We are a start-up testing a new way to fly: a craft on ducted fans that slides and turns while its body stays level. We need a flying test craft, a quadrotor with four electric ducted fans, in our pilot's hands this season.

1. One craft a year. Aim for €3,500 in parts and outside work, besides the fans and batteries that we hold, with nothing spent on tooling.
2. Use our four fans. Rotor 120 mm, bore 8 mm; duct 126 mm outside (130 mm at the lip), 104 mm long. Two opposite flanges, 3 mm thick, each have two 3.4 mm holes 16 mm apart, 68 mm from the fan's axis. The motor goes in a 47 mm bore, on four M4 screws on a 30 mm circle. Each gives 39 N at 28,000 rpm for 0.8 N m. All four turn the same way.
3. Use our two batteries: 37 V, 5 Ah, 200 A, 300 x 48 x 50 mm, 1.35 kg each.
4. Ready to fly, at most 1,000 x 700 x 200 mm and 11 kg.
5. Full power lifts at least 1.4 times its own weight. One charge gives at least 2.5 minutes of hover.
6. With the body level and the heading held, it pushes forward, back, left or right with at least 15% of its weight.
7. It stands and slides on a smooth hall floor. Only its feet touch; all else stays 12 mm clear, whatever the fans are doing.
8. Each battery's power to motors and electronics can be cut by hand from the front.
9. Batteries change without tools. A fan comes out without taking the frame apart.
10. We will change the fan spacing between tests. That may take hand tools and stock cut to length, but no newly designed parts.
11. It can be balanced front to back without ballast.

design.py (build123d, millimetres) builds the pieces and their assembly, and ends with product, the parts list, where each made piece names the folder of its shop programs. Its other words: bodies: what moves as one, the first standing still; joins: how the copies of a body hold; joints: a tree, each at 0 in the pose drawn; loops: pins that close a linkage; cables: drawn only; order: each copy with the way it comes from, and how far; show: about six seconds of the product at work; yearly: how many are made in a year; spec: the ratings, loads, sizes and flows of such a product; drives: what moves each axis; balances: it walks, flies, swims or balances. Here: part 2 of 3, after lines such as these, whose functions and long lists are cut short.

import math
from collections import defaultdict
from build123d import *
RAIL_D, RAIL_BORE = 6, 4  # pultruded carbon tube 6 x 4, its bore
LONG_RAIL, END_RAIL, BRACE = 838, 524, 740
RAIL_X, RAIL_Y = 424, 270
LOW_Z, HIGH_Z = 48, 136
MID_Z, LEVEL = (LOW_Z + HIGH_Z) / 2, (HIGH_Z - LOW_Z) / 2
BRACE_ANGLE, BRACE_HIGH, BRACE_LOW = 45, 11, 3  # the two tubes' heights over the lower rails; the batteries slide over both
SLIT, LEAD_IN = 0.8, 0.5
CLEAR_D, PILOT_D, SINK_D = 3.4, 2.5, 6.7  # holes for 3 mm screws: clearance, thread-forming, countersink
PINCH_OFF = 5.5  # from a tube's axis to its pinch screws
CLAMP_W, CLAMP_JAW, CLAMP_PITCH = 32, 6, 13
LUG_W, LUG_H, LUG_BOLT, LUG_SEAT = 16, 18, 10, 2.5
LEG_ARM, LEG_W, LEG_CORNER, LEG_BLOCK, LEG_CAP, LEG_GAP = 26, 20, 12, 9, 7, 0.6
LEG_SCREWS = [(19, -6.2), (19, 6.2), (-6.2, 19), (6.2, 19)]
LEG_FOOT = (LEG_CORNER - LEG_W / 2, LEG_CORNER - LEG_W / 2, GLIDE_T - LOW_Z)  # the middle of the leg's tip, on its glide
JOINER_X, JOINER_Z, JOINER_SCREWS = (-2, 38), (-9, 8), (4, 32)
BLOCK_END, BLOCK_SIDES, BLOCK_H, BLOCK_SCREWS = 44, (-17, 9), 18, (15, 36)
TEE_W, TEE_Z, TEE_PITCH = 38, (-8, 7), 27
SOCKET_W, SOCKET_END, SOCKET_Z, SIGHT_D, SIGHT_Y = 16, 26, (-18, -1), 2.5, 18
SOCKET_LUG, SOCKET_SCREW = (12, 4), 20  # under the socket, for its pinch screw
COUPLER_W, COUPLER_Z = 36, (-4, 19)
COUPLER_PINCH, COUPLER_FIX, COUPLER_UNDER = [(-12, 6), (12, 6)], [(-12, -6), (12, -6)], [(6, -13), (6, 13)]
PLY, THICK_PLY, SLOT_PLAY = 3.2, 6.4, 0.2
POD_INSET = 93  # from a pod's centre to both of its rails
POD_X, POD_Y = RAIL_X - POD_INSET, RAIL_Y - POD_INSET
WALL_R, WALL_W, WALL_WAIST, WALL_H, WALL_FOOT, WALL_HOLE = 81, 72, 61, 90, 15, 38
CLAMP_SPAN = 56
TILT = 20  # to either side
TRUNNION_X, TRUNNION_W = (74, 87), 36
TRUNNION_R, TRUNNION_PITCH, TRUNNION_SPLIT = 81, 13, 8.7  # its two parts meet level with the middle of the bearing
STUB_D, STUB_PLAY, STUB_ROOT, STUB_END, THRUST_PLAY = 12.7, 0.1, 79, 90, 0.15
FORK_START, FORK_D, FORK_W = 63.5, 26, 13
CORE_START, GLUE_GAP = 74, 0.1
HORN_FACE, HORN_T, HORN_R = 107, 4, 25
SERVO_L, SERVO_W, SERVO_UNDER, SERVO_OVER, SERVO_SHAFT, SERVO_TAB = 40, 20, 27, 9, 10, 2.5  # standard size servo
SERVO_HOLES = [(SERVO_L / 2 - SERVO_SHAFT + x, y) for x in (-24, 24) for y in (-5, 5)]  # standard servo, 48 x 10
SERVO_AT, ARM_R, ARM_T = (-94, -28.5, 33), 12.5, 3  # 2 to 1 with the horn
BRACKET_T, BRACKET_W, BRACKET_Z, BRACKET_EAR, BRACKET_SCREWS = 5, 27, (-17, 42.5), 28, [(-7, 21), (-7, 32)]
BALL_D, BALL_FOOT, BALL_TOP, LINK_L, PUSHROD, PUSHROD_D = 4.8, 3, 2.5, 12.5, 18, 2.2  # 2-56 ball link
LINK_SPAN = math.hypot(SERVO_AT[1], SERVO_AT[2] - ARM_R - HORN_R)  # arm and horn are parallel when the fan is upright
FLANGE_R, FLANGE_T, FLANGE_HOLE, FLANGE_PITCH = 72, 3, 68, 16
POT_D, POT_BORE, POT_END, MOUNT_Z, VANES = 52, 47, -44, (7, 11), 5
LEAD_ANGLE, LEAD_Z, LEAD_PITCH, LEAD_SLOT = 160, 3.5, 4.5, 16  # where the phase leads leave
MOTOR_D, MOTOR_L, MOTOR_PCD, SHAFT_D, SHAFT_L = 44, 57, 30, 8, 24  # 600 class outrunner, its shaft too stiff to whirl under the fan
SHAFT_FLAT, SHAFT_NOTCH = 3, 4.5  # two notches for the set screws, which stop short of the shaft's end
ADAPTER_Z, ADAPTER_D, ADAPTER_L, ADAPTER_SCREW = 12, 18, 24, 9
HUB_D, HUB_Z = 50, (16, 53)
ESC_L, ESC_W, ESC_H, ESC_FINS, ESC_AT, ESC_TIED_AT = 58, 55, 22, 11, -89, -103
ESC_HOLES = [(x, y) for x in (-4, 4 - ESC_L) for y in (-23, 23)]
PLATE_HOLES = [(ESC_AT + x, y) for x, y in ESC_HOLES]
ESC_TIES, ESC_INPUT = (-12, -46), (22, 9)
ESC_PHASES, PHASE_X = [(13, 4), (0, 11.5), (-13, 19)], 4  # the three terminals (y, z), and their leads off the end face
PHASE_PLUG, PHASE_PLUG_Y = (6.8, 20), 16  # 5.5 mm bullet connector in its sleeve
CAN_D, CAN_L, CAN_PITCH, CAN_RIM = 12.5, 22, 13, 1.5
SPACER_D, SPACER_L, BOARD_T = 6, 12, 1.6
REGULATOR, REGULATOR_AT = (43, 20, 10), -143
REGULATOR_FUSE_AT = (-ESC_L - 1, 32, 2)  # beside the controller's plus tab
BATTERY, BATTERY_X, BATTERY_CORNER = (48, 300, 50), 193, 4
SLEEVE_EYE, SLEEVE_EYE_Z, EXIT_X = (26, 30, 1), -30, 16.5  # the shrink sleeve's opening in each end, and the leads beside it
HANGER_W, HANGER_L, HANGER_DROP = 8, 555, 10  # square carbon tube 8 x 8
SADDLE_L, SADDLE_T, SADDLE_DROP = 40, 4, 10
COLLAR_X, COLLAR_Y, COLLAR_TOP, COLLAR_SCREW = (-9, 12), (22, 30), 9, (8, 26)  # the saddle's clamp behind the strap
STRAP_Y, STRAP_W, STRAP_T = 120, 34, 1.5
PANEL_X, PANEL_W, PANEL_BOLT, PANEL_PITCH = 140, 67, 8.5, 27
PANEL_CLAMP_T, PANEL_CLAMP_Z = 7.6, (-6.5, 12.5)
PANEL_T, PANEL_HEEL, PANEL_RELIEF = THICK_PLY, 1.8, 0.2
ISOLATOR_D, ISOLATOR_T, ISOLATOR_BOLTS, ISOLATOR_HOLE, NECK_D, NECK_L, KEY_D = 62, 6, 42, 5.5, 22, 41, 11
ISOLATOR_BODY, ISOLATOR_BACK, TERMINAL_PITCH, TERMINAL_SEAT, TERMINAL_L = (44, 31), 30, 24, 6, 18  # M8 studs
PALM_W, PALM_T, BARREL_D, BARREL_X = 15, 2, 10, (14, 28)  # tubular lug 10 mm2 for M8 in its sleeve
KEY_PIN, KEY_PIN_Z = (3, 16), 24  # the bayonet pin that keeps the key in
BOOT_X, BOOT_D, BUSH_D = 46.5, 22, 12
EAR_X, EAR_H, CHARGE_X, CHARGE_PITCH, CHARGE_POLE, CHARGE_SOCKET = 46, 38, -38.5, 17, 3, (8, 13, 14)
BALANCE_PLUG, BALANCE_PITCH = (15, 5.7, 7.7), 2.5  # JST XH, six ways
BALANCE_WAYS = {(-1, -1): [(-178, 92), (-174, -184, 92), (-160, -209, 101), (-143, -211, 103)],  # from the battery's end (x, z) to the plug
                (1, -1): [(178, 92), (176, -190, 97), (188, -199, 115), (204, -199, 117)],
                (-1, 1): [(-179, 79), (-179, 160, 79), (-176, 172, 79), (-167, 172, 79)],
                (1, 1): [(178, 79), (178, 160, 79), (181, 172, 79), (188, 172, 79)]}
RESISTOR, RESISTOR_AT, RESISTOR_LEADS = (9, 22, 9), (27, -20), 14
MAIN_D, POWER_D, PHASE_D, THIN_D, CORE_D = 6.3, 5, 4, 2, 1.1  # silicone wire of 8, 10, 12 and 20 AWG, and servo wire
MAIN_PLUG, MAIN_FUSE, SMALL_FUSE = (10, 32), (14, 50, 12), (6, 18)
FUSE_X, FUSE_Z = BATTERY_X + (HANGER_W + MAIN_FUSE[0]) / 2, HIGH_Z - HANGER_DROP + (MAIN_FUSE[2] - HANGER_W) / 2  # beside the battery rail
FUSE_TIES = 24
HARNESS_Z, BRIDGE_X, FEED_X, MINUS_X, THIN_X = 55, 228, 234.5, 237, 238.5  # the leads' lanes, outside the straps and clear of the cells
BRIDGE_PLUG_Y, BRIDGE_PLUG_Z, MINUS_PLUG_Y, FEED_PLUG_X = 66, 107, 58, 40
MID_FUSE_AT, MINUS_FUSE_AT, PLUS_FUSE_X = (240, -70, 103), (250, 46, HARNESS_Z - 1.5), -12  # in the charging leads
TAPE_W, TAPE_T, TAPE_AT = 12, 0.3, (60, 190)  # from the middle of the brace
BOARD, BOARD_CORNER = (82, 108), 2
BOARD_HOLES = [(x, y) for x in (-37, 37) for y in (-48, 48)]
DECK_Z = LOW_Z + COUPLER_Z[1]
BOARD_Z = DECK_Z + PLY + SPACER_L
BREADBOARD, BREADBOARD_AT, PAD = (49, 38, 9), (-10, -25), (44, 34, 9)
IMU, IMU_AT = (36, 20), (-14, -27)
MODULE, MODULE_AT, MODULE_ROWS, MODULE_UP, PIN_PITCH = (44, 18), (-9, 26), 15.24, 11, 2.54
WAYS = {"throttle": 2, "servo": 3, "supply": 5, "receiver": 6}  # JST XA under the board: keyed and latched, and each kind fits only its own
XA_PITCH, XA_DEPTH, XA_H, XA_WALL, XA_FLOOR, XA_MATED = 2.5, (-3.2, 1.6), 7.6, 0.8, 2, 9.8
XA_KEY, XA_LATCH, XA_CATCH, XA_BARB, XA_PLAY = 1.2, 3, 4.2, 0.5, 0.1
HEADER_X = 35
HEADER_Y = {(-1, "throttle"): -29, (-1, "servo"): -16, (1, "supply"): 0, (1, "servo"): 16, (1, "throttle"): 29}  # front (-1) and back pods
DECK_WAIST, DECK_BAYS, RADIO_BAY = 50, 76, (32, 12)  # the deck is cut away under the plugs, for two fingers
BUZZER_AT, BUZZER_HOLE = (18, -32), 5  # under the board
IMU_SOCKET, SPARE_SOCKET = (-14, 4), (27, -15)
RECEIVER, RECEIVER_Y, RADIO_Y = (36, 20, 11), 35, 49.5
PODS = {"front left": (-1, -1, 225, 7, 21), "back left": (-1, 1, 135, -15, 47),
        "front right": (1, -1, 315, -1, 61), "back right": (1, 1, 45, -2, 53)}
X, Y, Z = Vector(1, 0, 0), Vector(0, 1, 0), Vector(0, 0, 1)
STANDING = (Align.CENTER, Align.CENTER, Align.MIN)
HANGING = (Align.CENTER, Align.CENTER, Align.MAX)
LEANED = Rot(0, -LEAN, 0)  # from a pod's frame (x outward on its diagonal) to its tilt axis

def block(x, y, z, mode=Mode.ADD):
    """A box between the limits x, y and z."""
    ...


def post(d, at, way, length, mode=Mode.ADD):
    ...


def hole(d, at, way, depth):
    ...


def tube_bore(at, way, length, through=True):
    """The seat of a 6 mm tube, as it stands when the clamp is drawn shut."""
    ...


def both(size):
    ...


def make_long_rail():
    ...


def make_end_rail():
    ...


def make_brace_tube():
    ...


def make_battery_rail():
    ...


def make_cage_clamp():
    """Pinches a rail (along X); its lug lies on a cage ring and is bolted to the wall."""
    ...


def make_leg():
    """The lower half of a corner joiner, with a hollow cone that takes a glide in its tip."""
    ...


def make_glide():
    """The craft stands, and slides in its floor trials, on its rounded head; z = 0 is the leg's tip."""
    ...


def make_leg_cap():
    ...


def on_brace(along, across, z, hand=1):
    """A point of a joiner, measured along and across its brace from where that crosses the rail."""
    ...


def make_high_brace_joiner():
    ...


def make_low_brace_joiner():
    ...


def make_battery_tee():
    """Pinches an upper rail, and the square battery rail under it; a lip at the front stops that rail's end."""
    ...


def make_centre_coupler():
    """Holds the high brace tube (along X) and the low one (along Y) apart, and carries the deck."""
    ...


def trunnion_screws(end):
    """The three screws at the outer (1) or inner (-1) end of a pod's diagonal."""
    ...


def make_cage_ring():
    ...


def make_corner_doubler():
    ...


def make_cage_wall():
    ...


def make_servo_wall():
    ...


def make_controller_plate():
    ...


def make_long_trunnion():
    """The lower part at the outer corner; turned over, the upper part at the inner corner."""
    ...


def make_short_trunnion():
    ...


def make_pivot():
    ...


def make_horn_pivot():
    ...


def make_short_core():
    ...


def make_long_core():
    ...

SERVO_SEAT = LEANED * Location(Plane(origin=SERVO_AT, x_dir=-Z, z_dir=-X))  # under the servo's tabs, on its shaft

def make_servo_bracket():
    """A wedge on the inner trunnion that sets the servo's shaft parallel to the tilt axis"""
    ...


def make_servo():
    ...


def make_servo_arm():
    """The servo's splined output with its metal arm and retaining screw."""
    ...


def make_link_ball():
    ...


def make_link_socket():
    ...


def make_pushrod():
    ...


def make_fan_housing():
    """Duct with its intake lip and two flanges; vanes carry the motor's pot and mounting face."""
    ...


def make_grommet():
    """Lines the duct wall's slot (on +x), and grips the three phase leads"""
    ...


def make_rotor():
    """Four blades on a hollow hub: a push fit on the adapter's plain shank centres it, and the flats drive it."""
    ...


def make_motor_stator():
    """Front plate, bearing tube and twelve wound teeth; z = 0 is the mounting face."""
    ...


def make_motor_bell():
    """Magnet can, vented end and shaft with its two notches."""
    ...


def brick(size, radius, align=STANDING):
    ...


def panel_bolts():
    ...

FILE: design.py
def make_switch_panel():
    """Stands between the front rails: the precharge switch in the outer ear (+x), charging sockets in the inner."""
    with BuildPart() as panel:
        with BuildSketch():
            RectangleRounded(PANEL_W, 2 * LEVEL - RAIL_D - SLOT_PLAY, 1)
            RectangleRounded(EAR_X, EAR_H, 5, align=(Align.MAX, Align.CENTER))
            Polygon((0, -EAR_H / 2), (PANEL_W / 2 + 4, -EAR_H / 2), (BOOT_X + 4, -9), (BOOT_X + 4, 9), (PANEL_W / 2 + 4, EAR_H / 2), (0, EAR_H / 2), align=None)
            with Locations((BOOT_X, 0)):
                Circle(BOOT_D / 2)
                Circle((BUSH_D + 0.4) / 2, mode=Mode.SUBTRACT)
            SlotOverall(*(size + 0.6 for size in ISOLATOR_BODY), rotation=90, mode=Mode.SUBTRACT)
            with GridLocations(ISOLATOR_BOLTS, 0, 2, 1):
                Circle(ISOLATOR_HOLE / 2, mode=Mode.SUBTRACT)
            with Locations(panel_bolts()):
                Circle(CLEAR_D / 2, mode=Mode.SUBTRACT)
            with Locations([(CHARGE_X, y) for y in both(CHARGE_PITCH)]):
                Rectangle(CHARGE_SOCKET[0] + SLOT_PLAY, CHARGE_SOCKET[1] + SLOT_PLAY, mode=Mode.SUBTRACT)
        extrude(amount=PANEL_T)
    return panel.part


def make_panel_clamp():
    """One of two halves round a rail (along X). Only its heel stands on the panel, so that the bolts squeeze the rail too."""
    low, top = PANEL_CLAMP_Z
    with BuildPart() as half:
        block(both(PANEL_W), (-PANEL_CLAMP_T, -PANEL_T / 2 - PANEL_RELIEF), PANEL_CLAMP_Z)
        block(both(PANEL_W), (-PANEL_CLAMP_T, -PANEL_T / 2), (top - PANEL_HEEL, top))
        block(both(PANEL_W), (-PANEL_CLAMP_T, -SLIT / 2), (low, 1))
        chamfer(half.edges().filter_by(Axis.X).group_by(Axis.Y)[0], 1)
        tube_bore((-PANEL_W / 2, 0, 0), X, PANEL_W)
        for k in (-1, 0, 1):
            hole(CLEAR_D, (k * PANEL_PITCH, 0, PANEL_BOLT), -Y, PANEL_CLAMP_T)
            hole(2.5, (k * PANEL_PITCH, 0, low), -Y, PANEL_CLAMP_T)
    return half.part


def make_isolator():
    """Flange, neck and switch body with two M8 terminals; z = 0 is the panel's face."""
    with BuildPart() as isolator:
        with BuildSketch(Plane.XZ):
            Polygon((0, 0), (ISOLATOR_D / 2, 0), (ISOLATOR_D / 2, ISOLATOR_T - 2), (ISOLATOR_D / 2 - 2, ISOLATOR_T), (15, ISOLATOR_T), (NECK_D / 2, 15),
                    (NECK_D / 2, NECK_L - 1), (NECK_D / 2 - 1, NECK_L), (KEY_D / 2 + 0.1, NECK_L), (KEY_D / 2 + 0.1, 14), (0, 14), align=None)
        revolve(axis=Axis.Z)
        hole(KEY_PIN[1] + 1, (0, 0, KEY_PIN_Z - KEY_PIN[0] / 2 - 0.1), Z, KEY_PIN[0] + 0.2)
        for x in both(ISOLATOR_BOLTS):
            hole(ISOLATOR_HOLE, (x, 0, 0), Z, ISOLATOR_T)
        with BuildSketch():
            SlotOverall(*ISOLATOR_BODY, rotation=90)
        extrude(amount=-ISOLATOR_BACK)
        chamfer(isolator.edges().group_by(Axis.Z)[0], 1)
        for y in both(TERMINAL_PITCH):
            post(8, (0, y, -ISOLATOR_BACK), -Z, TERMINAL_L)
        with BuildSketch(Plane.XY.offset(-ISOLATOR_BACK)), GridLocations(0, TERMINAL_PITCH, 1, 2):
            RegularPolygon(6.5, 6, major_radius=False)
        extrude(amount=-TERMINAL_SEAT)
        block(both(ISOLATOR_BODY[1] - 2), both(2), (-ISOLATOR_BACK - TERMINAL_SEAT - PALM_T, -ISOLATOR_BACK))  # a rib between the two lugs
    return isolator.part


def make_ring_lug():
    """Its palm lies on z = 0, and its barrel points along X."""
    with BuildPart() as lug:
        with BuildSketch():
            Circle(PALM_W / 2)
            Polygon((0, -PALM_W / 2), (BARREL_X[0] + 2, -3), (BARREL_X[0] + 2, 3), (0, PALM_W / 2), align=None)
            Circle(4.2, mode=Mode.SUBTRACT)
        extrude(amount=PALM_T)
        post(BARREL_D, (BARREL_X[0], 0, BARREL_D / 2), X, BARREL_X[1] - BARREL_X[0])
    return lug.part


def make_isolator_key():
    with BuildPart() as key:
        with BuildSketch(Plane.XZ):
            with Locations((11.5, 66)):
                RectangleRounded(51, 22, 3)
            with Locations((31, 72)):
                Circle(2, mode=Mode.SUBTRACT)
        extrude(amount=2, both=True)
        post(KEY_D, (0, 0, 14.1), Z, 49)
        post(KEY_PIN[0], (-KEY_PIN[1] / 2, 0, KEY_PIN_Z), X, KEY_PIN[1])
    return key.part


def make_precharge_switch():
    """Momentary push button with an M12 x 0.75 bush; z = 0 is the panel's face."""
    with BuildPart() as switch:
        post(16, (0, 0, -PANEL_T), -Z, 18)
        post(BUSH_D, (0, 0, -PANEL_T), Z, PANEL_T + 5)
        post(7, (0, 0, 5), Z, 5)
        for x in both(7):
            block((x - 0.4, x + 0.4), both(4), (-PANEL_T - 24, -PANEL_T - 18))
    return switch.part


def make_switch_boot():
    with BuildPart() as boot:
        post(BOOT_D, (0, 0, 0), Z, 16)
        fillet(boot.edges().sort_by(Axis.Z)[-1], 8)
        hole(BUSH_D, (0, 0, 0), Z, 11)
    return boot.part


def make_charging_socket():
    """Two-pole socket with its slots set in a T, so that the plug goes in one way only."""
    with BuildPart() as socket:
        Box(*CHARGE_SOCKET, align=HANGING)
        block(both(4.5), (2.5, 4), (-8, 0), Mode.SUBTRACT)
        block(both(1.5), (-4.5, 0), (-8, 0), Mode.SUBTRACT)
    return socket.part


def make_precharge_resistor():
    return brick(RESISTOR, 0.5)


# ================================================================ controls
def board_outline():
    with BuildSketch() as outline:
        RectangleRounded(*BOARD, BOARD_CORNER)
        with Locations(BOARD_HOLES):
            Circle(1.6, mode=Mode.SUBTRACT)
    return outline.sketch


def make_deck():
    with BuildPart() as deck:
        extrude(board_outline(), amount=PLY)
        for x, y in COUPLER_PINCH + COUPLER_FIX:
            hole(CLEAR_D, Vector(x, y).rotate(Axis.Z, BRACE_ANGLE), Z, PLY)
        with BuildSketch():
            with GridLocations(BOARD[0], 0, 2, 1):
                RectangleRounded(BOARD[0] - DECK_WAIST, DECK_BAYS, 3)
            with Locations((0, BOARD[1] / 2)):
                RectangleRounded(RADIO_BAY[0], 2 * RADIO_BAY[1], 3)
            with Locations(BUZZER_AT):
                Circle(BUZZER_HOLE / 2)
        extrude(amount=PLY, mode=Mode.SUBTRACT)
    return deck.part


def make_carrier_board():
    with BuildPart() as board:
        extrude(board_outline(), amount=BOARD_T)
    return board.part


def make_microcontroller():
    """The plug-in module on its two socket strips, with its chip, button and USB socket."""
    length, width = MODULE
    with BuildPart() as module:
        block(both(length), both(width), (MODULE_UP, MODULE_UP + BOARD_T))
        with GridLocations(0, MODULE_ROWS, 1, 2):
            Box(15 * PIN_PITCH, PIN_PITCH, MODULE_UP, align=STANDING)
        with Locations((0, 0, MODULE_UP + BOARD_T)):
            with Locations((3, 0)):
                Box(7, 7, 1.2, rotation=(0, 0, 45), align=STANDING)
            with Locations((-7, 0)):
                Box(3.5, 6, 2.5, align=STANDING)
            with Locations((length / 2 - 3, 0)):
                Box(9, 7.6, 4, align=STANDING)
    return module.part


def make_foam_pad():
    return brick(PAD, 1)


def make_breadboard():
    with BuildPart() as board:
        Box(*BREADBOARD, align=STANDING)
        fillet(board.edges().filter_by(Axis.Z), 1.5)
        block(both(BREADBOARD[0] - 4), both(2.5), (BREADBOARD[2] - 2, BREADBOARD[2]), Mode.SUBTRACT)
    return board.part


def make_inertial_board():
    """Two gyro chips and an accelerometer, on two pin strips."""
    with BuildPart() as board:
        with GridLocations(0, IMU[1] - PIN_PITCH, 1, 2):
            Box(IMU[0] - 2, PIN_PITCH, 2.5, align=STANDING)
        block(both(IMU[0]), both(IMU[1]), (2.5, 2.5 + BOARD_T))
        with Locations([(x, 2, 2.5 + BOARD_T) for x in (-11, 0, 11)]):
            Box(5, 5, 1.5, align=STANDING)
    return board.part


def make_signal_socket(kind):
    """A shroud on the board (z = 0), with a key slot in its back and a ramped catch on its front (+y)."""
    length, (back, front) = (WAYS[kind] + 1) * XA_PITCH, XA_DEPTH
    with BuildPart() as socket:
        block(both(length), XA_DEPTH, (0, XA_H))
        block(both(length - 2 * XA_WALL), (back + XA_WALL, front - XA_WALL), (XA_FLOOR, XA_H), Mode.SUBTRACT)
        chamfer(socket.faces().sort_by(Axis.Z)[-1].inner_wires()[0].edges(), 0.3)
        block(both(XA_KEY + 2 * XA_PLAY), (back, 0), (XA_FLOOR, XA_H), Mode.SUBTRACT)
        with BuildSketch(Plane.YZ):
            Polygon((front, XA_CATCH), (front + XA_PLAY + XA_BARB, XA_CATCH), (front, XA_CATCH + 2), align=None)
        extrude(amount=XA_LATCH / 2, both=True)
    return socket.part


def make_signal_plug(kind):
    """As it sits in its socket, with its key rib, and the latch that a thumb rocks off the catch."""
    length, (back, front), gap = (WAYS[kind] + 1) * XA_PITCH, XA_DEPTH, XA_WALL + XA_PLAY
    arm, hook = front + 2 * XA_PLAY + XA_BARB, XA_CATCH - XA_PLAY
    with BuildPart() as plug:
        block(both(length - 2 * gap), (back + gap, front - gap), (XA_FLOOR, XA_MATED))
        block(both(XA_KEY), (back, 0), (XA_FLOOR + 1, XA_MATED))
        block(both(XA_LATCH), (0, arm), (XA_MATED - 1, XA_MATED))
        with BuildSketch(Plane.YZ):
            Polygon((arm, XA_MATED + 2), (arm, hook), (front + XA_PLAY, hook), (arm, hook - 1.5), (arm + XA_WALL, hook - 1.5),
                    (arm + XA_WALL, XA_MATED + 2), align=None)
        extrude(amount=XA_LATCH / 2, both=True)
    return plug.part


def make_receiver():
    return brick(RECEIVER, 2, HANGING)


# ================================================================ fasteners
def key_socket(across, top, depth):
    with BuildSketch(Plane.XY.offset(top)) as socket:
        RegularPolygon(across / 2, 6, major_radius=False)
    extrude(socket.sketch, amount=-depth, mode=Mode.SUBTRACT)


def make_cap_screw(d, length):
    head, key = {3: (5.5, 2.5), 4: (7, 3)}[d]
    with BuildPart() as screw:
        post(head, (0, 0, 0), Z, d)
        chamfer(screw.edges().sort_by(Axis.Z)[-1], d / 12)
        post(d, (0, 0, 0), -Z, length)
        key_socket(key, d, 0.55 * d)
    return screw.part


def make_countersunk_screw(length):
    with BuildPart() as screw:
        Cone(1.5, SINK_D / 2, SINK_D / 2 - 1.5, align=HANGING)
        post(3, (0, 0, 0), -Z, length)
        key_socket(2, 0, 1.3)
    return screw.part


def make_pan_screw(d, length):
    head, height = {2: (4, 1.6), 2.2: (4.2, 1.8), 3: (5.6, 2.4)}[d]
    with BuildPart() as screw:
        post(head, (0, 0, 0), Z, height)
        fillet(screw.edges().sort_by(Axis.Z)[-1], height / 2)
        post(d, (0, 0, 0), -Z, length)
        with Locations((0, 0, height)):
            for turn in (0, 90):
                Box(head / 2, d / 5, height / 2, rotation=(0, 0, turn), align=HANGING, mode=Mode.SUBTRACT)
    return screw.part


def make_hexagon_bolt():
    with BuildPart() as bolt:
        with BuildSketch():
            RegularPolygon(4, 6, major_radius=False)
        extrude(amount=3.5)
        post(5, (0, 0, 0), -Z, 20)
    return bolt.part


def make_set_screw(d, length):
    with BuildPart() as screw:
        post(d, (0, 0, 0), -Z, length)
        chamfer(screw.edges().sort_by(Axis.Z)[0], d / 8)
        key_socket(d / 2, 0, 2)
    return screw.part


def make_nut(d, locking=True, flange=0):
    across, height, collar = {2: (4, 1.6, 2.5), PUSHROD_D: (4, 1.6, 0), 3: (5.5, 2.4, 4), 5: (8, 4.7, 6.2), 8: (13, 6.8, 9.2)}[d]
    with BuildPart() as nut:
        with BuildSketch():
            RegularPolygon(across / 2, 6, major_radius=False)
        extrude(amount=height)
        if locking:
            with Locations((0, 0, height)):
                Cone(0.47 * across, 0.4 * across, collar - height, align=STANDING)
        if flange:
            post(flange, (0, 0, 0), Z, 0.7)
        hole(d, (0, 0, 0), Z, 2 * d)
    return nut.part


# ================================================================ layout, in the order of assembly
places, bodies = defaultdict(list), defaultdict(list, frame=[])
order, joins, joints, loops, drives, thrusts = [], [], [], [], [], []
WORLD = Location()


def point(frame, x=0, y=0, z=0):
    return (frame * Pos(x, y, z)).position


def heading(frame, way):
    return (point(frame, *way) - frame.position).normalized()


def seat(frame, at, way):
    """A place in that frame whose z axis points that way."""
    return frame * Location(Plane(origin=at, z_dir=way))


def copy(piece, place, body=None):
    places[piece].append(place)
    name = f"{piece}-{len(places[piece])}"
    if body:
        bodies[body].append(name)
    return name


def bring(steps, names, way, travel):
    steps.append({"put": names, "from": way, "travel": travel})
    return names


def put(steps, piece, place, way=Z, travel=30, body=None):
    """Adds one copy, which comes from that way in its own frame."""
    return bring(steps, [copy(piece, place, body)], heading(place, way), travel)[0]


def fit(steps, piece, seats, travel=25, body=None):
    """Adds parallel screws, nuts or spacers, each along its axis."""
    return bring(steps, [copy(piece, place, body) for place in seats], heading(seats[0], Z), travel)


def grouped(steps, name, members, way, travel):
    steps.append({"group": name, "steps": members})
    bring(steps, ["@" + name], way, travel)


def join(how, first, *others):
    joins.extend([first, other, how] for other in others)


def pod_frame(name):
    x, y, turn = PODS[name][:3]
    return Pos(x * POD_X, y * POD_Y, MID_Z) * Rot(0, 0, turn)


def fan_frame(name):
    return pod_frame(name) * LEANED * Rot(PODS[name][3], 0, 0)


def controller_frame(name):
    """The front left controller is tied flat on its plate; the others stand on spacers."""
    x, lift = (ESC_TIED_AT, 0) if name == "front left" else (ESC_AT, SPACER_L)
    return pod_frame(name) * Pos(x, 0, WALL_H / 2 + PLY + THICK_PLY + lift)


def linkage(tilt):
    """The two balls' centres in the tilt axis' frame, and the servo arm's angle, at that tilt."""
    plane = -HORN_FACE - BALL_FOOT
    horn, shaft = Vector(plane, 0, HORN_R).rotate(Axis.X, tilt), Vector(plane, *SERVO_AT[1:])
    reach = (horn - shaft).length
    opening = math.degrees(math.acos((reach ** 2 + ARM_R ** 2 - LINK_SPAN ** 2) / (2 * reach * ARM_R)))
    arm = ((horn - shaft).normalized() * ARM_R).rotate(Axis.X, -opening)
    return horn, shaft + arm, -math.degrees(math.atan2(arm.Y, -arm.Z))


def build_fan(name):
    """On the bench: motor and adapter into the housing, then rotor, tail cone and pivots."""
    fan, tilts, spins = fan_frame(name), f"{name} fan", f"{name} rotor"
    rotor, motor, steps = fan * Rot(0, 0, PODS[name][4]), [], []
    drive = [copy("Motor stator", fan * Pos(0, 0, MOUNT_Z[0]), tilts), copy("Motor bell", rotor * Pos(0, 0, MOUNT_Z[0]), spins)]
    bring(motor, drive, heading(fan, Z), 30)
    join("press", drive[1], put(motor, "Shaft adapter", rotor * Pos(0, 0, ADAPTER_Z), body=spins))
    for way in (X, -X):
        fit(motor, "Adapter set screw", [seat(rotor, way * (SHAFT_FLAT + 6) + Z * (ADAPTER_Z + ADAPTER_SCREW), way)], body=spins)  # with thread locker
    housing = put(steps, "Fan housing", fan, body=tilts)
    grouped(steps, f"{name} motor", motor, heading(fan, -Z), 120)
    fit(steps, "Motor screw", [fan * Rot(0, 0, turn) * Pos(MOTOR_PCD / 2, 0, MOUNT_Z[1]) for turn in range(0, 360, 90)], 70, tilts)  # with thread locker
    put(steps, "Rotor", rotor, travel=60, body=spins)
    put(steps, "Cone nut", rotor * Pos(0, 0, HUB_Z[1]), body=spins)  # with thread locker; then all that spins is trimmed to balance grade G6.3, inside the hub's rim
    put(steps, "Grommet", fan * Rot(0, 0, LEAD_ANGLE), X, 10, tilts)
    join("glue", housing, put(steps, "Tail cone", fan * Pos(0, 0, POT_END), -Z, body=tilts))  # with silicone, which peels for a motor change
    for piece, core, end, turn in (("Pivot", "Short core", STUB_END, 0), ("Horn pivot", "Long core", HORN_FACE, 180)):
        side = fan * Rot(0, 0, turn)
        join("glue", put(steps, piece, side, X, 20, tilts), put(steps, core, seat(side, X * (CORE_START + end) / 2, X), travel=40, body=tilts))
        for fastener, way in (("Bolt M3x20", Y), ("Lock nut M3", -Y)):  # fitted dry: the nuts' nylon inserts keep them
            fit(steps, fastener, [seat(side, Vector(FLANGE_HOLE, 0, z) + way * FORK_W / 2, way) for z in both(FLANGE_PITCH)], body=tilts)
    joints.append({"name": f"{name} tilt", "type": "hinge", "on": "frame", "moves": tilts, "at": fan.position, "axis": heading(fan, X),
                   "range": [-TILT - PODS[name][3], TILT - PODS[name][3]]})
    joints.append({"name": f"{name} spin", "type": "hinge", "on": tilts, "moves": spins, "at": point(fan, z=MOUNT_Z[0]), "axis": heading(fan, Z)})
    drives.append({"joint": f"{name} spin", "by": drive, "rated": 0.8, "peak": 1.08, "speed": 28000 * 6})
    thrusts.append({"on": housing, "newtons": 39, "way": heading(fan, Z), "at": point(fan, z=MOUNT_Z[1])})
    return steps


def build_servo(steps, name):
    """Bracket, servo and pushrod at the inner trunnion."""
    pod, turns, rod, tilts = pod_frame(name), f"{name} servo arm", f"{name} pushrod", f"{name} fan"
    axis, servo = pod * LEANED, pod * SERVO_SEAT
    horn, arm, angle = linkage(PODS[name][3])
    put(steps, "Servo bracket", pod, -Y, 80)
    fit(steps, "Plastic screw 14", [seat(pod, (-TRUNNION_X[1] - BRACKET_T, y, z), -X) for y, z in BRACKET_SCREWS])
    drive = bring(steps, [copy("Servo", servo), copy("Servo arm", servo * Rot(0, 0, angle), turns)], heading(servo, Z), 50)
    fit(steps, "Servo screw", [servo * Pos(x, y, SERVO_TAB) for x, y in SERVO_HOLES])
    link, ends = [], [axis * Location(Plane(origin=a, x_dir=b - a, z_dir=-X)) for a, b in ((horn, arm), (arm, horn))]
    put(link, "Pushrod", ends[0] * Pos(LINK_SPAN / 2, 0, 0), X, body=rod)
    for end, body in zip(ends, (tilts, turns)):
        put(link, "Jam nut", seat(end, X * LINK_L, X), -Z, 15, rod)
        bring(link, [copy("Link socket", end, rod), copy("Link ball", end, body)], heading(end, -X), 15)
    grouped(steps, f"{name} link", link, heading(axis, -X), 20)
    fit(steps, "Horn screw", [ends[0] * Pos(0, 0, BALL_TOP)], body=tilts)
    nut = copy("Lock nut M2", seat(ends[0], Z * -(BALL_FOOT + HORN_T), -Z), tilts)
    steps.append({"put": [nut], "path": [heading(axis, X) * 4, heading(axis, Y) * 80]})
    fit(steps, "Arm screw", [ends[1] * Pos(0, 0, BALL_TOP)], body=turns)  # with thread locker, in the aluminium arm
    # The tilt takes 45 of the servo's 60 degrees at most; all 60 tilt the fan by 26: the duct still clears the cage, and the link the battery.
    joints.append({"name": f"{name} servo", "type": "hinge", "on": "frame", "moves": turns, "at": servo.position, "axis": heading(servo, Z)})
    joints.append({"name": f"{name} link", "type": "hinge", "on": tilts, "moves": rod, "at": ends[0].position, "axis": heading(axis, X)})
    loops.append({"between": [rod, turns], "at": ends[1].position, "axis": heading(axis, X)})
    drives.append({"joint": f"{name} tilt", "by": drive, "rated": 0.7, "peak": 1.35, "speed": 175})  # 2 x 0.9 N m, less friction


def build_controller(steps, name, plate):
    deck, esc = pod_frame(name) * Pos(0, 0, WALL_H / 2 + PLY), controller_frame(name)
    if name != "front left":
        fit(steps, "Spacer", [esc * Pos(x, y, -SPACER_L) for x, y in ESC_HOLES])
    controller, capacitors = bring(steps, [copy("Speed controller", esc), copy("Capacitor bank", esc)], Z, 40)
    join("solder", controller, capacitors)
    if name == "front left":
        for x in ESC_TIES:
            steps.append({"put": [tie := copy("Controller tie", esc * Pos(x, 0, 0))], "in_place": "tied"})
            join("tie", tie, controller, plate)
    else:
        fit(steps, "Controller screw", [esc * Pos(x, y, BOARD_T) for x, y in ESC_HOLES], 50)
        fit(steps, "Flange nut M3", [seat(deck, (x, y, 0), -Z) for x, y in PLATE_HOLES], 10)
    fit(steps, "Phase plug", [seat(esc, (PHASE_X, PHASE_PLUG_Y, z), Y) for _, z in ESC_PHASES])
    if name.startswith("back"):
        regulator = put(steps, "Regulator", deck * Pos(REGULATOR_AT, 0, 0), -Z)
        steps.append({"put": [tie := copy("Regulator tie", deck * Pos(REGULATOR_AT - 10, 0, 0))], "in_place": "tied"})
        join("tie", tie, regulator, plate)
        put(steps, "Regulator fuse", seat(esc, REGULATOR_FUSE_AT, -Z), -Z)


cage_clamps = []  # (copy, place, pod, on a long rail, upper), closed once the rails are in


def build_pod(name):
    """Stacked from below. The upper ring sits dry on the walls' tabs, and the trunnions' screws draw it down: with it off, the fan lifts out."""
    pod, steps = pod_frame(name), []
    over, low, top = pod * Rot(0, 180, 0), -WALL_H / 2 - PLY, WALL_H / 2 + PLY
    sides = [pod * Rot(0, 0, turn) for turn in (45, 135, 225, 315)]  # each with its wall at -y; the first two face the rails
    lower = put(steps, "Cage ring", pod * Pos(0, 0, low))
    join("glue", lower, *[put(steps, piece, side * Pos(0, -WALL_R + PLY / 2, 0) * Rot(90, 0, 0), Y)
                          for piece, side in zip(["Cage wall"] * 3 + ["Servo wall"], sides)])
    for side in sides[:2]:
        clamps = [(side * Rot(0, turn, 0) * Pos(x, -POD_INSET, -LEVEL), bool(turn)) for turn in (0, 180) for x in both(CLAMP_SPAN)]
        names = bring(steps, [copy("Cage clamp", place) for place, _ in clamps], heading(side, -Y), 25)
        fit(steps, "Cage bolt", [seat(place, (0, LUG_SEAT, LUG_BOLT), -Y) for place, _ in clamps], 35)
        fit(steps, "Flange nut M3", [seat(place, (0, POD_INSET - WALL_R + PLY / 2, LUG_BOLT), Y) for place, _ in clamps], 10)
        cage_clamps.extend((clamp, place, name, abs(heading(side, X).X) > 0.5, high) for clamp, (place, high) in zip(names, clamps))
    put(steps, "Long trunnion", pod, Z, WALL_H)
    put(steps, "Short trunnion", over, -Z, WALL_H)
    fit(steps, "Plastic screw 12", [seat(pod, (x, y, low), -Z) for x, y in trunnion_screws(1) + [(-TRUNNION_R, 0)]])
    grouped(steps, f"{name} fan unit", build_fan(name), Z, 150)
    put(steps, "Short trunnion", pod, Z, WALL_H)
    put(steps, "Long trunnion", over, -Z, WALL_H)
    fit(steps, "Plastic screw 50", [seat(pod, (x, y, low), -Z) for x, y in trunnion_screws(-1) if y], 60)
    join("glue", put(steps, "Cage ring", pod * Pos(0, 0, WALL_H / 2), travel=50), put(steps, "Corner doubler", pod * Pos(0, 0, top), travel=50))
    plate = put(steps, "Controller plate", pod * Pos(0, 0, top))
    fit(steps, "Sunk plastic screw 20", [pod * Pos(TRUNNION_R, 0, top + PLY)])
    fit(steps, "Sunk plastic screw 60", [pod * Pos(x, y, top + PLY) for x, y in trunnion_screws(1) if y], 70)
    fit(steps, "Sunk plastic screw 20", [pod * Pos(x, y, top + THICK_PLY) for x, y in trunnion_screws(-1)])
    build_controller(steps, name, plate)
    build_servo(steps, name)
    return steps


def panel_frame(side):
    """On the panel's face at the isolator's axis: x to the right, y up, z toward the pilot."""
    return Pos(side * PANEL_X, -RAIL_Y - PANEL_T / 2, MID_Z) * Rot(90, 0, 0)


def lug_frame(side, level):
    """On the isolator's upper (1, from the battery) or lower stud, with x toward the battery."""
    return panel_frame(side) * Location(Plane(origin=(0, level * TERMINAL_PITCH / 2, -ISOLATOR_BACK - TERMINAL_SEAT), x_dir=X * side, z_dir=-Z))


def build_panel(side, name):
    face, steps = panel_frame(side), []
    back, switch = face * Pos(0, 0, -PANEL_T), face * Pos(side * BOOT_X, 0, 0)
    panel = put(steps, "Switch panel", face * Pos(0, 0, -PANEL_T / 2) * Rot(0, 90 - 90 * side, 0) * Pos(0, 0, -PANEL_T / 2))
    unit = bring(steps, [copy("Isolator", face), copy("Isolator key", face, f"{name} key")], -Y, 60)
    fit(steps, "Isolator bolt", [face * Pos(x, 0, ISOLATOR_T) for x in both(ISOLATOR_BOLTS)], 22)
    fit(steps, "Lock nut M5", [seat(back, (x, 0, 0), -Z) for x in both(ISOLATOR_BOLTS)], 50)
    put(steps, "Precharge switch", switch, -Z)
    put(steps, "Switch boot", switch)
    join("glue", panel, *fit(steps, "Charging socket", [face * Pos(side * CHARGE_X, y, 0) for y in both(CHARGE_PITCH)]))
    join("glue", panel, put(steps, "Precharge resistor", back * Pos(side * RESISTOR_AT[0], RESISTOR_AT[1]) * Rot(180, 0, 0), travel=12))
    fit(steps, "Ring lug", [lug_frame(side, level) for level in (1, -1)])
    fit(steps, "Lock nut M8", [lug_frame(side, level) * Pos(0, 0, PALM_T) for level in (1, -1)])
    put(steps, "Charge fuse", seat(face, (side * PLUS_FUSE_X, TERMINAL_PITCH / 2, -ISOLATOR_BACK - TERMINAL_SEAT - PALM_T / 2), X * -side))
    joints.append({"name": f"{name} isolator", "type": "hinge", "on": "frame", "moves": f"{name} key", "at": face.position, "axis": Y,
                   "range": [0, 90], "holds_by": unit})
    return steps


SIDES = {"left": -1, "right": 1}

# The X brace in its coupler and joiners, and the lower long rails through these
centre = Pos(0, 0, LOW_Z) * Rot(0, 0, BRACE_ANGLE)
coupler = put(order, "Centre coupler", centre)
braces = {"High": put(order, "Brace tube", seat(centre, Z * BRACE_HIGH, X), travel=BRACE / 2 + 30),
          "Low": put(order, "Brace tube", seat(centre, Z * BRACE_LOW, Y), travel=BRACE / 2 + 30)}
join("clamp", coupler, *braces.values())
fit(order, "Plastic screw 14", [seat(centre, (x, y, COUPLER_Z[0]), -Z) for x, y in COUPLER_UNDER])
joiners, joiner_screws = defaultdict(list), []
for kind, hand, rise, screws in (("High", 1, BRACE_HIGH, BLOCK_SCREWS), ("Low", -1, BRACE_LOW, BLOCK_SCREWS[1:])):
    for row, turn in ((-1, 0), (1, 180)):
        place = Rot(0, 0, turn) * Pos(-hand * RAIL_Y, -RAIL_Y, LOW_Z)
        joiners[row].append(put(order, f"{kind} brace joiner", place, on_brace(-1, 0, 0, hand), 50))
        join("clamp", joiners[row][-1], braces[kind])
        joiner_screws += [place * Pos(on_brace(along, PINCH_OFF, rise + BLOCK_H / 2, hand)) for along in screws]
        joiner_screws += [place * Pos(hand * x, -PINCH_OFF, JOINER_Z[1]) for x in JOINER_SCREWS]
long_rails, end_rails = {}, {}
for row in (-1, 1):
    long_rails[row, False] = put(order, "Long rail", seat(WORLD, (0, row * RAIL_Y, LOW_Z), X), travel=LONG_RAIL)
    for joiner in joiners[row]:
        join("clamp", joiner, long_rails[row, False])
fit(order, "Plastic screw 16", joiner_screws)

# Left pods, upper long rails, battery rails, right pods, end rails
for name in ("front left", "back left"):
    grouped(order, f"{name} pod", build_pod(name), -X, 300)
for row in (-1, 1):
    long_rails[row, True] = put(order, "Long rail", seat(WORLD, (0, row * RAIL_Y, HIGH_Z), X), travel=200)
tee_screws, hangers, saddles = [], {}, defaultdict(list)
for name, side in SIDES.items():
    steps, rail = [], Pos(side * BATTERY_X, 0, HIGH_Z - HANGER_DROP)
    hangers[side] = put(steps, "Battery rail", rail)
    for row in (-1, 1):
        place = rail * Pos(0, row * STRAP_Y, 0)
        saddles[side].append(put(steps, "Battery saddle", place, Y * row, HANGER_L / 2 - STRAP_Y + SADDLE_L))
        join("clamp", saddles[side][-1], hangers[side])
        put(steps, "Plastic screw 14", place * Pos(*COLLAR_SCREW, COLLAR_TOP))
    for row, turn in ((-1, 0), (1, 180)):
        place = Pos(side * BATTERY_X, row * RAIL_Y, HIGH_Z) * Rot(0, 0, turn)
        join("clamp", put(steps, "Battery tee", place, -Y, 45), long_rails[row, True], hangers[side])
        put(steps, "Plastic screw 16", seat(place, (SOCKET_W / 2, SOCKET_SCREW, SOCKET_Z[0]), X))
        tee_screws += [place * Pos(x, -PINCH_OFF, TEE_Z[1]) for x in both(TEE_PITCH)]
    grouped(order, f"{name} battery rail", steps, X, LONG_RAIL / 2 - side * BATTERY_X + 30)
for name in ("front right", "back right"):
    grouped(order, f"{name} pod", build_pod(name), X, 300)
for side in (-1, 1):
    for upper, z in ((False, LOW_Z), (True, HIGH_Z)):
        end_rails[side, upper] = put(order, "End rail", seat(WORLD, (side * RAIL_X, 0, z), Y), travel=END_RAIL + 30)

# All clamps drawn shut, and the legs
for clamp, place, name, on_long, upper in cage_clamps:
    join("clamp", clamp, long_rails[PODS[name][1], upper] if on_long else end_rails[PODS[name][0], upper])
for level in (True, False):
    fit(order, "Plastic screw 14", [seat(place, (x, -PINCH_OFF, -CLAMP_JAW), -Z)
                                    for _, place, _, _, upper in cage_clamps if upper == level for x in both(CLAMP_PITCH)])
fit(order, "Plastic screw 14", tee_screws)
for x, y, turn, *_ in PODS.values():
    place = Pos(x * RAIL_X, y * RAIL_Y, LOW_Z) * Rot(0, 0, turn - 225)
    leg, cap = put(order, "Leg", place, -Z), put(order, "Leg cap", place)
    for half in (leg, cap):
        join("clamp", half, long_rails[y, False], end_rails[x, False])
    fit(order, "Plastic screw 14", [place * Pos(*at, LEG_CAP) for at in LEG_SCREWS])
    join("press", leg, put(order, "Glide", place * Pos(*LEG_FOOT), -Z))  # pulled out with pliers when worn

# Switch panels
for name, side in SIDES.items():
    grouped(order, f"{name} panel", build_panel(side, name), -Y, 80)
    for turn in (0, 180):
        for upper in (False, True):
            place = Pos(side * PANEL_X, -RAIL_Y, MID_Z) * Rot(0, 0, turn) * Rot(0, 180 * upper, 0) * Pos(0, 0, -LEVEL)
            join("clamp", put(order, "Panel clamp", place, -Y, 15), long_rails[-1, upper])
    middle = panel_frame(side) * Pos(0, 0, -PANEL_T / 2)
    fit(order, "Bolt M3x20", [middle * Pos(x, y, PANEL_CLAMP_T) for x, y in panel_bolts()])
    fit(order, "Lock nut M3", [seat(middle, (x, y, -PANEL_CLAMP_T), -Z) for x, y in panel_bolts()], 45)

# Deck and controls
deck = put(order, "Deck", Pos(0, 0, DECK_Z))
fit(order, "Plastic screw 18", [centre * Pos(x, y, COUPLER_Z[1] + PLY) for x, y in COUPLER_PINCH])
fit(order, "Plastic screw 12", [centre * Pos(x, y, COUPLER_Z[1] + PLY) for x, y in COUPLER_FIX])
join("glue", deck, put(order, "Receiver", Pos(0, RECEIVER_Y, DECK_Z), -Z))  # on foam tape
fit(order, "Spacer", [Pos(x, y, DECK_Z + PLY) for x, y in BOARD_HOLES])
board_top = Pos(0, 0, BOARD_Z + BOARD_T)

under_board, steps = Pos(0, 0, BOARD_Z), []
headers = [(kind, under_board * Location(Plane(origin=(side * HEADER_X, y, 0), x_dir=Y * side, z_dir=-Z)))  # each with its latch outward
           for side in (-1, 1) for (_, kind), y in HEADER_Y.items()]
headers.append(("receiver", under_board * Location(Plane(origin=(0, RADIO_Y, 0), x_dir=-X, z_dir=-Z))))
carrier = put(steps, "Carrier board", under_board)
sockets = [put(steps, f"{kind.capitalize()} socket", place, travel=10) for kind, place in headers]
join("solder", carrier, *sockets)
grouped(order, "carrier", steps, Z, 40)
join("solder", carrier, put(order, "Microcontroller", board_top * Pos(MODULE_AT)))  # only its socket strips are soldered; it plugs in
fit(order, "Board screw", [board_top * Pos(at) for at in BOARD_HOLES], 30)
fit(order, "Flange nut M3", [seat(WORLD, (x, y, DECK_Z), -Z) for x, y in BOARD_HOLES])
pad = put(order, "Foam pad", board_top * Pos(BREADBOARD_AT))
breadboard = put(order, "Breadboard", board_top * Pos(*BREADBOARD_AT, PAD[2]))
join("glue", pad, carrier, breadboard)
join("glue", breadboard, put(order, "Inertial board", board_top * Pos(*IMU_AT, PAD[2] + BREADBOARD[2])))  # its pins plug in
for (kind, place), socket in zip(headers, sockets):
    join("snap", socket, put(order, f"{kind.capitalize()} plug", place, travel=7))
for brace, turn, rise in ((braces["High"], 0, BRACE_HIGH), (braces["Low"], 90, BRACE_LOW)):
    for x in (way * at for way in (-1, 1) for at in TAPE_AT):
        order.append({"put": [tape := copy("Lead tape", centre * Rot(0, 0, turn) * Pos(x, 0, rise))], "in_place": "wound"})
        join("glue", tape, brace)  # self-adhesive

# Batteries: four plugs and two straps free each one, and it comes out toward the middle. A plug and its socket are drawn as one piece
# The craft balances with both about 50 further back: their saddles slide that far and more, and their leads have the slack.
for side in (-1, 1):
    rail = Pos(side * BATTERY_X, 0, HIGH_Z - HANGER_DROP)
    fuse = put(order, "Main fuse", Pos(side * FUSE_X, 0, FUSE_Z))
    for y in both(FUSE_TIES):
        order.append({"put": [tie := copy("Fuse tie", rail * Pos(0, y, 0) * Rot(0, 0, -90 * side))], "in_place": "tied"})
        join("tie", tie, fuse, hangers[side])
    put(order, "Charge fuse", seat(WORLD, (side * MID_FUSE_AT[0], *MID_FUSE_AT[1:]), -Z), Z, 20)
    put(order, "Charge fuse", seat(WORLD, (side * MINUS_FUSE_AT[0], *MINUS_FUSE_AT[1:]), -Y), Z, 20)
    battery = put(order, "Battery", rail * Pos(0, 0, -SADDLE_DROP), X * -side, 70)
    for y, saddle in zip(both(2 * STRAP_Y), saddles[side]):
        put(order, "Buckle", rail * Pos(0, y, 0))
        order.append({"put": [strap := copy("Strap", rail * Pos(0, y, 0))], "in_place": "wound"})
        join("tie", strap, battery, saddle)
    for row, way in ((-1, Z), (1, Y)):
        bring(order, [copy("Balance plug", Location(Plane(origin=BALANCE_WAYS[side, row][-1], x_dir=Y, z_dir=X)))], way, 60)
    fit(order, "Battery plug", [seat(WORLD, (side * BRIDGE_X, y, BRIDGE_PLUG_Z), -Z) for y in both(2 * BRIDGE_PLUG_Y)], 10)
    put(order, "Battery plug", seat(WORLD, (side * MINUS_X, MINUS_PLUG_Y, HARNESS_Z), Y), travel=10)
    put(order, "Battery plug", seat(lug_frame(side, 1), (FEED_PLUG_X, 0, BARREL_D / 2), X), travel=10)

# ================================================================ wiring, its hidden ways
# Rails, the left and the right alike:
#   37 V (42 charged), 68 A in a hover, 155 A at full thrust, 200 A at the controllers' limit:
#     battery plus (8 AWG) - 200 A plug - 200 A key isolator - two controllers (10 AWG each) - plug - minus (8 AWG), all in silicone.
#     A bridge (8 AWG) with a 200 A fuse joins the battery's halves. Both lugs are 10 mm2, on 8.4 and on 2 x 5.3 mm2 of wire.
#   Precharge: a momentary button bridges the isolator. It is pressed first, is held
#     while the key is turned, and charges the capacitors (2.5 J) from the plus charging fuse through a fusible 10 ohm resistor.
#   Charging, 2.8 A a half: plus, bridge and minus - a 5 A fuse at each tap - 20 AWG - two sockets on the panel.
#   Phases, 75 A at full thrust, limited to 100 A: each controller - three 150 A plugs - 12 AWG leads through a grommet beside
#     the tilt axis - its motor. The controllers govern their fans to 28000 rpm at most, on a full battery too, and never cut out in flight.
#   5 V, 3 A and 6 A peak: back controller's input - 2 A fuse - 60 V regulator - two cores each way - carrier board - that side's
#     two servos (2.2 A each at stall). Two diodes feed the microcontroller and the receiver from either side.
#     The board sends four throttle and four servo pulses.
#   Battery watch: a fifth core takes each regulator's fused input to a divider on the board, and so to A6 and A7. With either battery
#     under 35 V the buzzer sounds; under 33 V, or with the radio lost, the microcontroller lowers all four throttles together and lands.
#   3.3 V, 30 mA: microcontroller - inertial board, whose six outputs return in the same ribbon.
cables = []
RED, DARK, BROWN, BLUE = "#c0332b plastic", "black rubber", "#3a2a22 plastic", "#2c4a86 plastic"
WHITE, YELLOW, GREEN = "white plastic", "#d8bd3a plastic", "#2f7d55 plastic"


def lead(d, finish, corners, starts_on="frame", for_corners=0):
    """A lead through these corners, each rounded as widely as its legs allow. It starts on that body, for so many corners."""
    corners = [Vector(corner) for corner in corners]
    legs = [b - a for a, b in zip(corners, corners[1:])]
    turns = [1e-6, *(math.tan(math.radians(a.get_angle(b)) / 2) + 1e-3 for a, b in zip(legs, legs[1:])), 1e-6]
    radii = [leg.length / (a + b) for leg, a, b in zip(legs, turns, turns[1:])]
    stations = [(0, corners[0], legs[0])]
    for k in range(1, len(legs)):
        reach = min(radii[k - 1], radii[k]) * turns[k]
        stations += [(k, corners[k] - legs[k - 1].normalized() * reach, legs[k - 1]), (k, corners[k] + legs[k].normalized() * reach, legs[k])]
    stations.append((len(legs), corners[-1], legs[-1]))
    apart = [now for before, now in zip([None] + stations, stations) if not before or (now[1] - before[1]).length > 0.01]
    cables.append({"d": d, "finish": finish, "through": [[starts_on if k < for_corners else "frame", at, way.normalized()] for k, at, way in apart]})


def ribbon(finishes, corners, pitch, toward=0):
    """Cores side by side, lying flat, that fan out along Y to their plug's pitch: toward +Y (1) or -Y (-1) from the first core, or as they lie."""
    corners = [Vector(corner) for corner in corners]
    legs = [(b - a).normalized() for a, b in zip(corners, corners[1:-1])]
    steps = []
    for a, b in zip(legs[:1] + legs, legs):
        step = Z.cross(a + b).normalized() * CORE_D
        steps.append(-step if steps and step.dot(steps[-1]) < 0 else step)
    steps += [Y * math.copysign(pitch, toward or steps[-1].Y)] * 2
    for k, finish in enumerate(finishes):
        lead(CORE_D, finish, [at + step * (k - (len(finishes) - 1) / 2) for at, step in zip(corners, steps)])


def corners_in(frame, *corners):
    return [point(frame, *corner) for corner in corners]


def sided(side, *corners, row=1):
    return [(side * x, row * y, z) for x, y, z in corners]


def along_brace(side, row, lane, y):
    """From under the power leads, along the underside of the brace tube, and up to the plug at y."""
    z = LOW_Z + (BRACE_HIGH if side == row else BRACE_LOW) - RAIL_D / 2 - (lane + 1) * CORE_D
    return (sided(side, (176, 150, SIGNAL_Z - lane * CORE_D), (146, 146, z), (HEADER_X, HEADER_X, z), row=row)
            + sided(side, (HEADER_X, y, z), (HEADER_X, y, PLUG_END)))


BATTERY_END, BATTERY_FLOOR = -BATTERY[1] / 2, HIGH_Z - HANGER_DROP - SADDLE_DROP - BATTERY[2]
BARREL_MOUTH = (BARREL_X[1], 0, BARREL_D / 2)
PLUG_END, SIGNAL_Z, SLACK_Z = BOARD_Z - XA_MATED, 43, 145  # the plus lead's arch gives the battery its travel
CORES = {"throttle": [DARK, BROWN], "servo": [DARK, BROWN, DARK], "supply": [BROWN, BROWN, DARK, DARK, BLUE]}
FIRST_CORE = {"throttle": -1, "servo": -1, "supply": 1}  # it goes to pin 1 (1: the regulator's 5 V) or to the last pin (-1: ground)
DROPS = {(-1, True): (226, -8), (1, True): (232, 8), (1, False): (238, 24), (-1, False): (244, -24)}  # where the controllers' leads go down

for name, (side, row, *_) in PODS.items():
    pod, esc, outlet = pod_frame(name), controller_frame(name), fan_frame(name) * Rot(0, 0, LEAD_ANGLE)
    for k, (y, z) in enumerate(ESC_PHASES):
        step, plug_end = (1 - k) * LEAD_PITCH, PHASE_PLUG_Y + PHASE_PLUG[1]
        lead(PHASE_D, RED, corners_in(outlet, (MOTOR_D / 2, step, LEAD_Z), (32, step, LEAD_Z), (50, 0, step), (76, 0, step))
             + corners_in(pod, (-106 + step, 28, -22 + step), (-106 + step, 41, 26))
             + corners_in(esc, (PHASE_X, plug_end + 17 + k * LEAD_PITCH, z), (PHASE_X, plug_end, z)), f"{name} fan", 4)
        lead(PHASE_D, RED, corners_in(esc, (PHASE_X, PHASE_PLUG_Y, z), (PHASE_X, y + 2, z)))
    for pole in (1, -1):
        y, z = pole * ESC_INPUT[0], ESC_INPUT[1]
        near = heading(esc, Y * pole).X * side < 0
        x_down, y_down = DROPS[row, near]
        reaches = (2, CAN_L, CAN_L + 20) if near else (2, CAN_L + 1)  # the lead nearer the middle goes round the capacitors
        route = corners_in(esc, *[(-ESC_L - x, y, z) for x in reaches]) + sided(side, (x_down, y_down, 143 if near else 116))
        if pole > 0:  # the two plus leads lie one over the other, as far as their lug
            over = POWER_D / 2 * (1 if near else -1)
            level, lug = HARNESS_Z + over, point(lug_frame(side, -1), *BARREL_MOUTH) + Z * over
            route += sided(side, (x_down, y_down, level), (x_down, -48, level), (FEED_X, -58, level), (FEED_X, over / 3 - 165, level),
                           (FEED_X, over / 3 - 200, lug.Z), (FEED_X, lug.Y, lug.Z)) + [lug]
        else:
            lane = MINUS_X + POWER_D / 2 * (-1 if near else 1)
            route += sided(side, (x_down, y_down, HARNESS_Z), (x_down, y_down + 18 if y_down > 0 else 28, HARNESS_Z), (lane, MINUS_PLUG_Y - 6, HARNESS_Z),
                           (lane, MINUS_PLUG_Y, HARNESS_Z))
        lead(POWER_D, RED if pole > 0 else DARK, route)
        if row > 0:
            (x, aside, high), finish = REGULATOR_FUSE_AT, RED if pole > 0 else DARK
            start, end = corners_in(esc, (x, y + 3 * pole, z), (x, aside * pole, z)), (REGULATOR_AT - REGULATOR[0] / 2, 4 * pole, 43)
            if pole > 0:
                lead(THIN_D, finish, start + corners_in(esc, REGULATOR_FUSE_AT))
                start = corners_in(esc, (x, aside, high - SMALL_FUSE[1]))
            lead(THIN_D, finish, start + corners_in(pod, (ESC_AT + x, aside * pole, 43), (-174, aside * pole, 43), (-174, *end[1:]), end))
    starts = {"throttle": corners_in(esc, (-ESC_L, 0, 2), (-ESC_L - 20, 0, 2), (-ESC_L - 28, 0, 2))
                          + sided(side, (222, 42, 135), (256, 48, 115), (256, 52, SIGNAL_Z), row=row),
              "servo": corners_in(pod * SERVO_SEAT, (SERVO_L - SERVO_SHAFT, 0, -22), (48, 0, -22))
                       + corners_in(pod, (-95, -27, -30), (-95, -27, SIGNAL_Z - MID_Z - CORE_D))}
    if row > 0:
        starts["supply"] = (corners_in(pod, (REGULATOR_AT + REGULATOR[0] / 2, 0, 43), (-112, 0, 43), (-128, 0, 30))
                            + sided(side, (247, 77, 95), (249, 75, HARNESS_Z), (250, 74, SIGNAL_Z - 2 * CORE_D)))
    for lane, (signal, start) in enumerate(starts.items()):
        ribbon(CORES[signal], start + along_brace(side, row, lane, HEADER_Y[row, signal]), XA_PITCH, -side * FIRST_CORE[signal])

for side in (-1, 1):
    face, feed, bend = panel_frame(side), lug_frame(side, 1), 3 * MAIN_D + 0.1
    inner, outer, high, low = BATTERY_X - EXIT_X, BATTERY_X + EXIT_X, MID_Z + TERMINAL_PITCH / 2, BATTERY_FLOOR + 13
    plug = point(feed, FEED_PLUG_X + MAIN_PLUG[1], 0, BARREL_D / 2)
    lead(MAIN_D, RED, corners_in(feed, BARREL_MOUTH, (FEED_PLUG_X, 0, BARREL_D / 2)))
    lead(MAIN_D, RED, sided(side, (outer, BATTERY_END, high), (outer, BATTERY_END - bend, high), (outer, BATTERY_END - bend, SLACK_Z),
                            (FEED_X, plug.Y, SLACK_Z), (FEED_X, plug.Y, high)) + [plug])
    for row, finish, z, loop in ((-1, DARK, low, bend), (1, RED, high, bend + 25)):  # from each end, back along the battery to the fuse
        lead(MAIN_D, finish, sided(side, (inner, -BATTERY_END, z), (inner, loop - BATTERY_END, z), (BRIDGE_X, loop - BATTERY_END, HARNESS_Z),
                                   (BRIDGE_X, BRIDGE_PLUG_Y, HARNESS_Z), (BRIDGE_X, BRIDGE_PLUG_Y, BRIDGE_PLUG_Z - MAIN_PLUG[1]), row=row))
        lead(MAIN_D, RED, sided(side, (BRIDGE_X, BRIDGE_PLUG_Y, BRIDGE_PLUG_Z), (BRIDGE_X, BRIDGE_PLUG_Y, FUSE_Z), (FUSE_X, 36, FUSE_Z),
                                (FUSE_X, MAIN_FUSE[1] / 2, FUSE_Z), row=row))
    lead(MAIN_D, DARK, sided(side, (outer, -BATTERY_END, high), (outer, bend + 25 - BATTERY_END, high), (MINUS_X, bend + 25 - BATTERY_END, HARNESS_Z),
                             (MINUS_X, MINUS_PLUG_Y + MAIN_PLUG[1], HARNESS_Z)))
    tab, top, (x, y) = -PANEL_T - 23, -PANEL_T - RESISTOR[2], RESISTOR_AT
    near, far, barrel = y + RESISTOR_LEADS / 2, y - RESISTOR_LEADS / 2, -ISOLATOR_BACK - TERMINAL_SEAT
    stud, palm, fused = TERMINAL_PITCH / 2, barrel - PALM_T / 2, PLUS_FUSE_X - SMALL_FUSE[1]
    plus, middle, minus, back = CHARGE_PITCH / 2 + CHARGE_POLE, CHARGE_PITCH / 2 - CHARGE_POLE + 1, -CHARGE_PITCH / 2 - CHARGE_POLE, -CHARGE_SOCKET[2]
    for finish, route in (
            (RED, [(-PALM_W / 2, stud, palm), (PLUS_FUSE_X, stud, palm)]),
            (RED, [(fused, stud, palm + 1), (CHARGE_X, plus, palm + 1), (CHARGE_X, plus, back)]),
            (RED, [(CHARGE_X + 2, middle, back), (CHARGE_X + 2, middle, back - 8), (CHARGE_X + 2, -middle, back - 8), (CHARGE_X + 2, -middle, back)]),
            (BLUE, [(fused, stud, palm - 1), (fused - 7, stud, palm - 1), (fused - 7, stud, -55), (BOOT_X - 3.5, 0, -55), (BOOT_X - 3.5, 0, tab)]),
            (BLUE, [(BOOT_X + 3.5, 0, tab), (BOOT_X + 3.5, far, tab), (x, far, tab), (x, far, top)]),
            (BLUE, [(x, near, top), (x, near, barrel)])):
        lead(THIN_D, finish, corners_in(face, *sided(side, *route)))
    (x, y, z), (lane, y_minus, level) = MID_FUSE_AT, MINUS_FUSE_AT
    lead(THIN_D, RED, sided(side, (BRIDGE_X + 4, -BRIDGE_PLUG_Y, BRIDGE_PLUG_Z), (BRIDGE_X + 4, -BRIDGE_PLUG_Y, z + 20), (x + 8, y, z + 20), (x, y, z + 5), (x, y, z)))
    lead(THIN_D, DARK, sided(side, (MINUS_X + MAIN_PLUG[0] / 2, MINUS_PLUG_Y + 2, level), (lane, MINUS_PLUG_Y + 2, level), MINUS_FUSE_AT))
    for pole, finish, step, start in ((middle, RED, 1.5, [(x, y, z - SMALL_FUSE[1]), (x, y, HARNESS_Z + 1.5)]),
                                      (minus, DARK, -1.5, [(lane, y_minus - SMALL_FUSE[1], level), (lane, -45, level), (THIN_X, -64, level)])):
        lead(THIN_D, finish, sided(side, *start, (THIN_X, -100, HARNESS_Z + step), (THIN_X, -186, HARNESS_Z + step),
                                   (THIN_X, -206, 68 + step), (180, -206, 68 + step))
             + corners_in(face, *sided(side, (CHARGE_X - 1, pole, -67), (CHARGE_X - 1, pole, back))))

for (side, row), ((x, z), *way) in BALANCE_WAYS.items():
    ribbon([RED, WHITE, YELLOW, GREEN, BLUE, DARK], [(x, -row * BATTERY_END, z), *way], BALANCE_PITCH)
for k in range(6):
    x, y, z = (k - 2.5) * XA_PITCH, RADIO_Y - 10, DECK_Z - RECEIVER[2]
    lead(CORE_D, BROWN, [(x, y, z), (x, y, z - 6), (x, RADIO_Y, z - 6), (x, RADIO_Y, PLUG_END)])
for k in range(8):
    x, y = IMU_SOCKET[0] + (k - 0.5) * PIN_PITCH, IMU_SOCKET[1]
    lead(CORE_D, DARK, corners_in(board_top, (x, IMU_AT[1] + IMU[1] / 2, 21.3), (x, y, 21.3), (x, y, 8.5)))


def copies(piece, shape):
    return [place * shape for place in places[piece]]


if __name__ == "__main__":
    assembly = Compound(children=[
        *copies("Long rail", make_long_rail()),  # Long rail
        *copies("End rail", make_end_rail()),  # End rail
        *copies("Brace tube", make_brace_tube()),  # Brace tube
        *copies("Battery rail", make_battery_rail()),  # Battery rail
        *copies("Cage clamp", make_cage_clamp()),  # Cage clamp
        *copies("Leg", make_leg()),  # Leg
        *copies("Leg cap", make_leg_cap()),  # Leg cap
        *copies("Glide", make_glide()),  # Glide
        *copies("High brace joiner", make_high_brace_joiner()),  # High brace joiner
        *copies("Low brace joiner", make_low_brace_joiner()),  # Low brace joiner
        *copies("Battery tee", make_battery_tee()),  # Battery tee
        *copies("Centre coupler", make_centre_coupler()),  # Centre coupler
        *copies("Cage ring", make_cage_ring()),  # Cage ring
        *copies("Corner doubler", make_corner_doubler()),  # Corner doubler
        *copies("Cage wall", make_cage_wall()),  # Cage wall
        *copies("Servo wall", make_servo_wall()),  # Servo wall
        *copies("Controller plate", make_controller_plate()),  # Controller plate
        *copies("Long trunnion", make_long_trunnion()),  # Long trunnion
        *copies("Short trunnion", make_short_trunnion()),  # Short trunnion
        *copies("Pivot", make_pivot()),  # Pivot
        *copies("Horn pivot", make_horn_pivot()),  # Horn pivot
        *copies("Short core", make_short_core()),  # Short core
        *copies("Long core", make_long_core()),  # Long core
        *copies("Servo bracket", make_servo_bracket()),  # Servo bracket
        *copies("Servo", make_servo()),  # Servo
        *copies("Servo arm", make_servo_arm()),  # Servo arm
        *copies("Link ball", make_link_ball()),  # Link ball
        *copies("Link socket", make_link_socket()),  # Link socket
        *copies("Pushrod", make_pushrod()),  # Pushrod
        *copies("Fan housing", make_fan_housing()),  # Fan housing
        *copies("Rotor", make_rotor()),  # Rotor
        *copies("Grommet", make_grommet()),  # Grommet
        *copies("Motor stator", make_motor_stator()),  # Motor stator
        *copies("Motor bell", make_motor_bell()),  # Motor bell
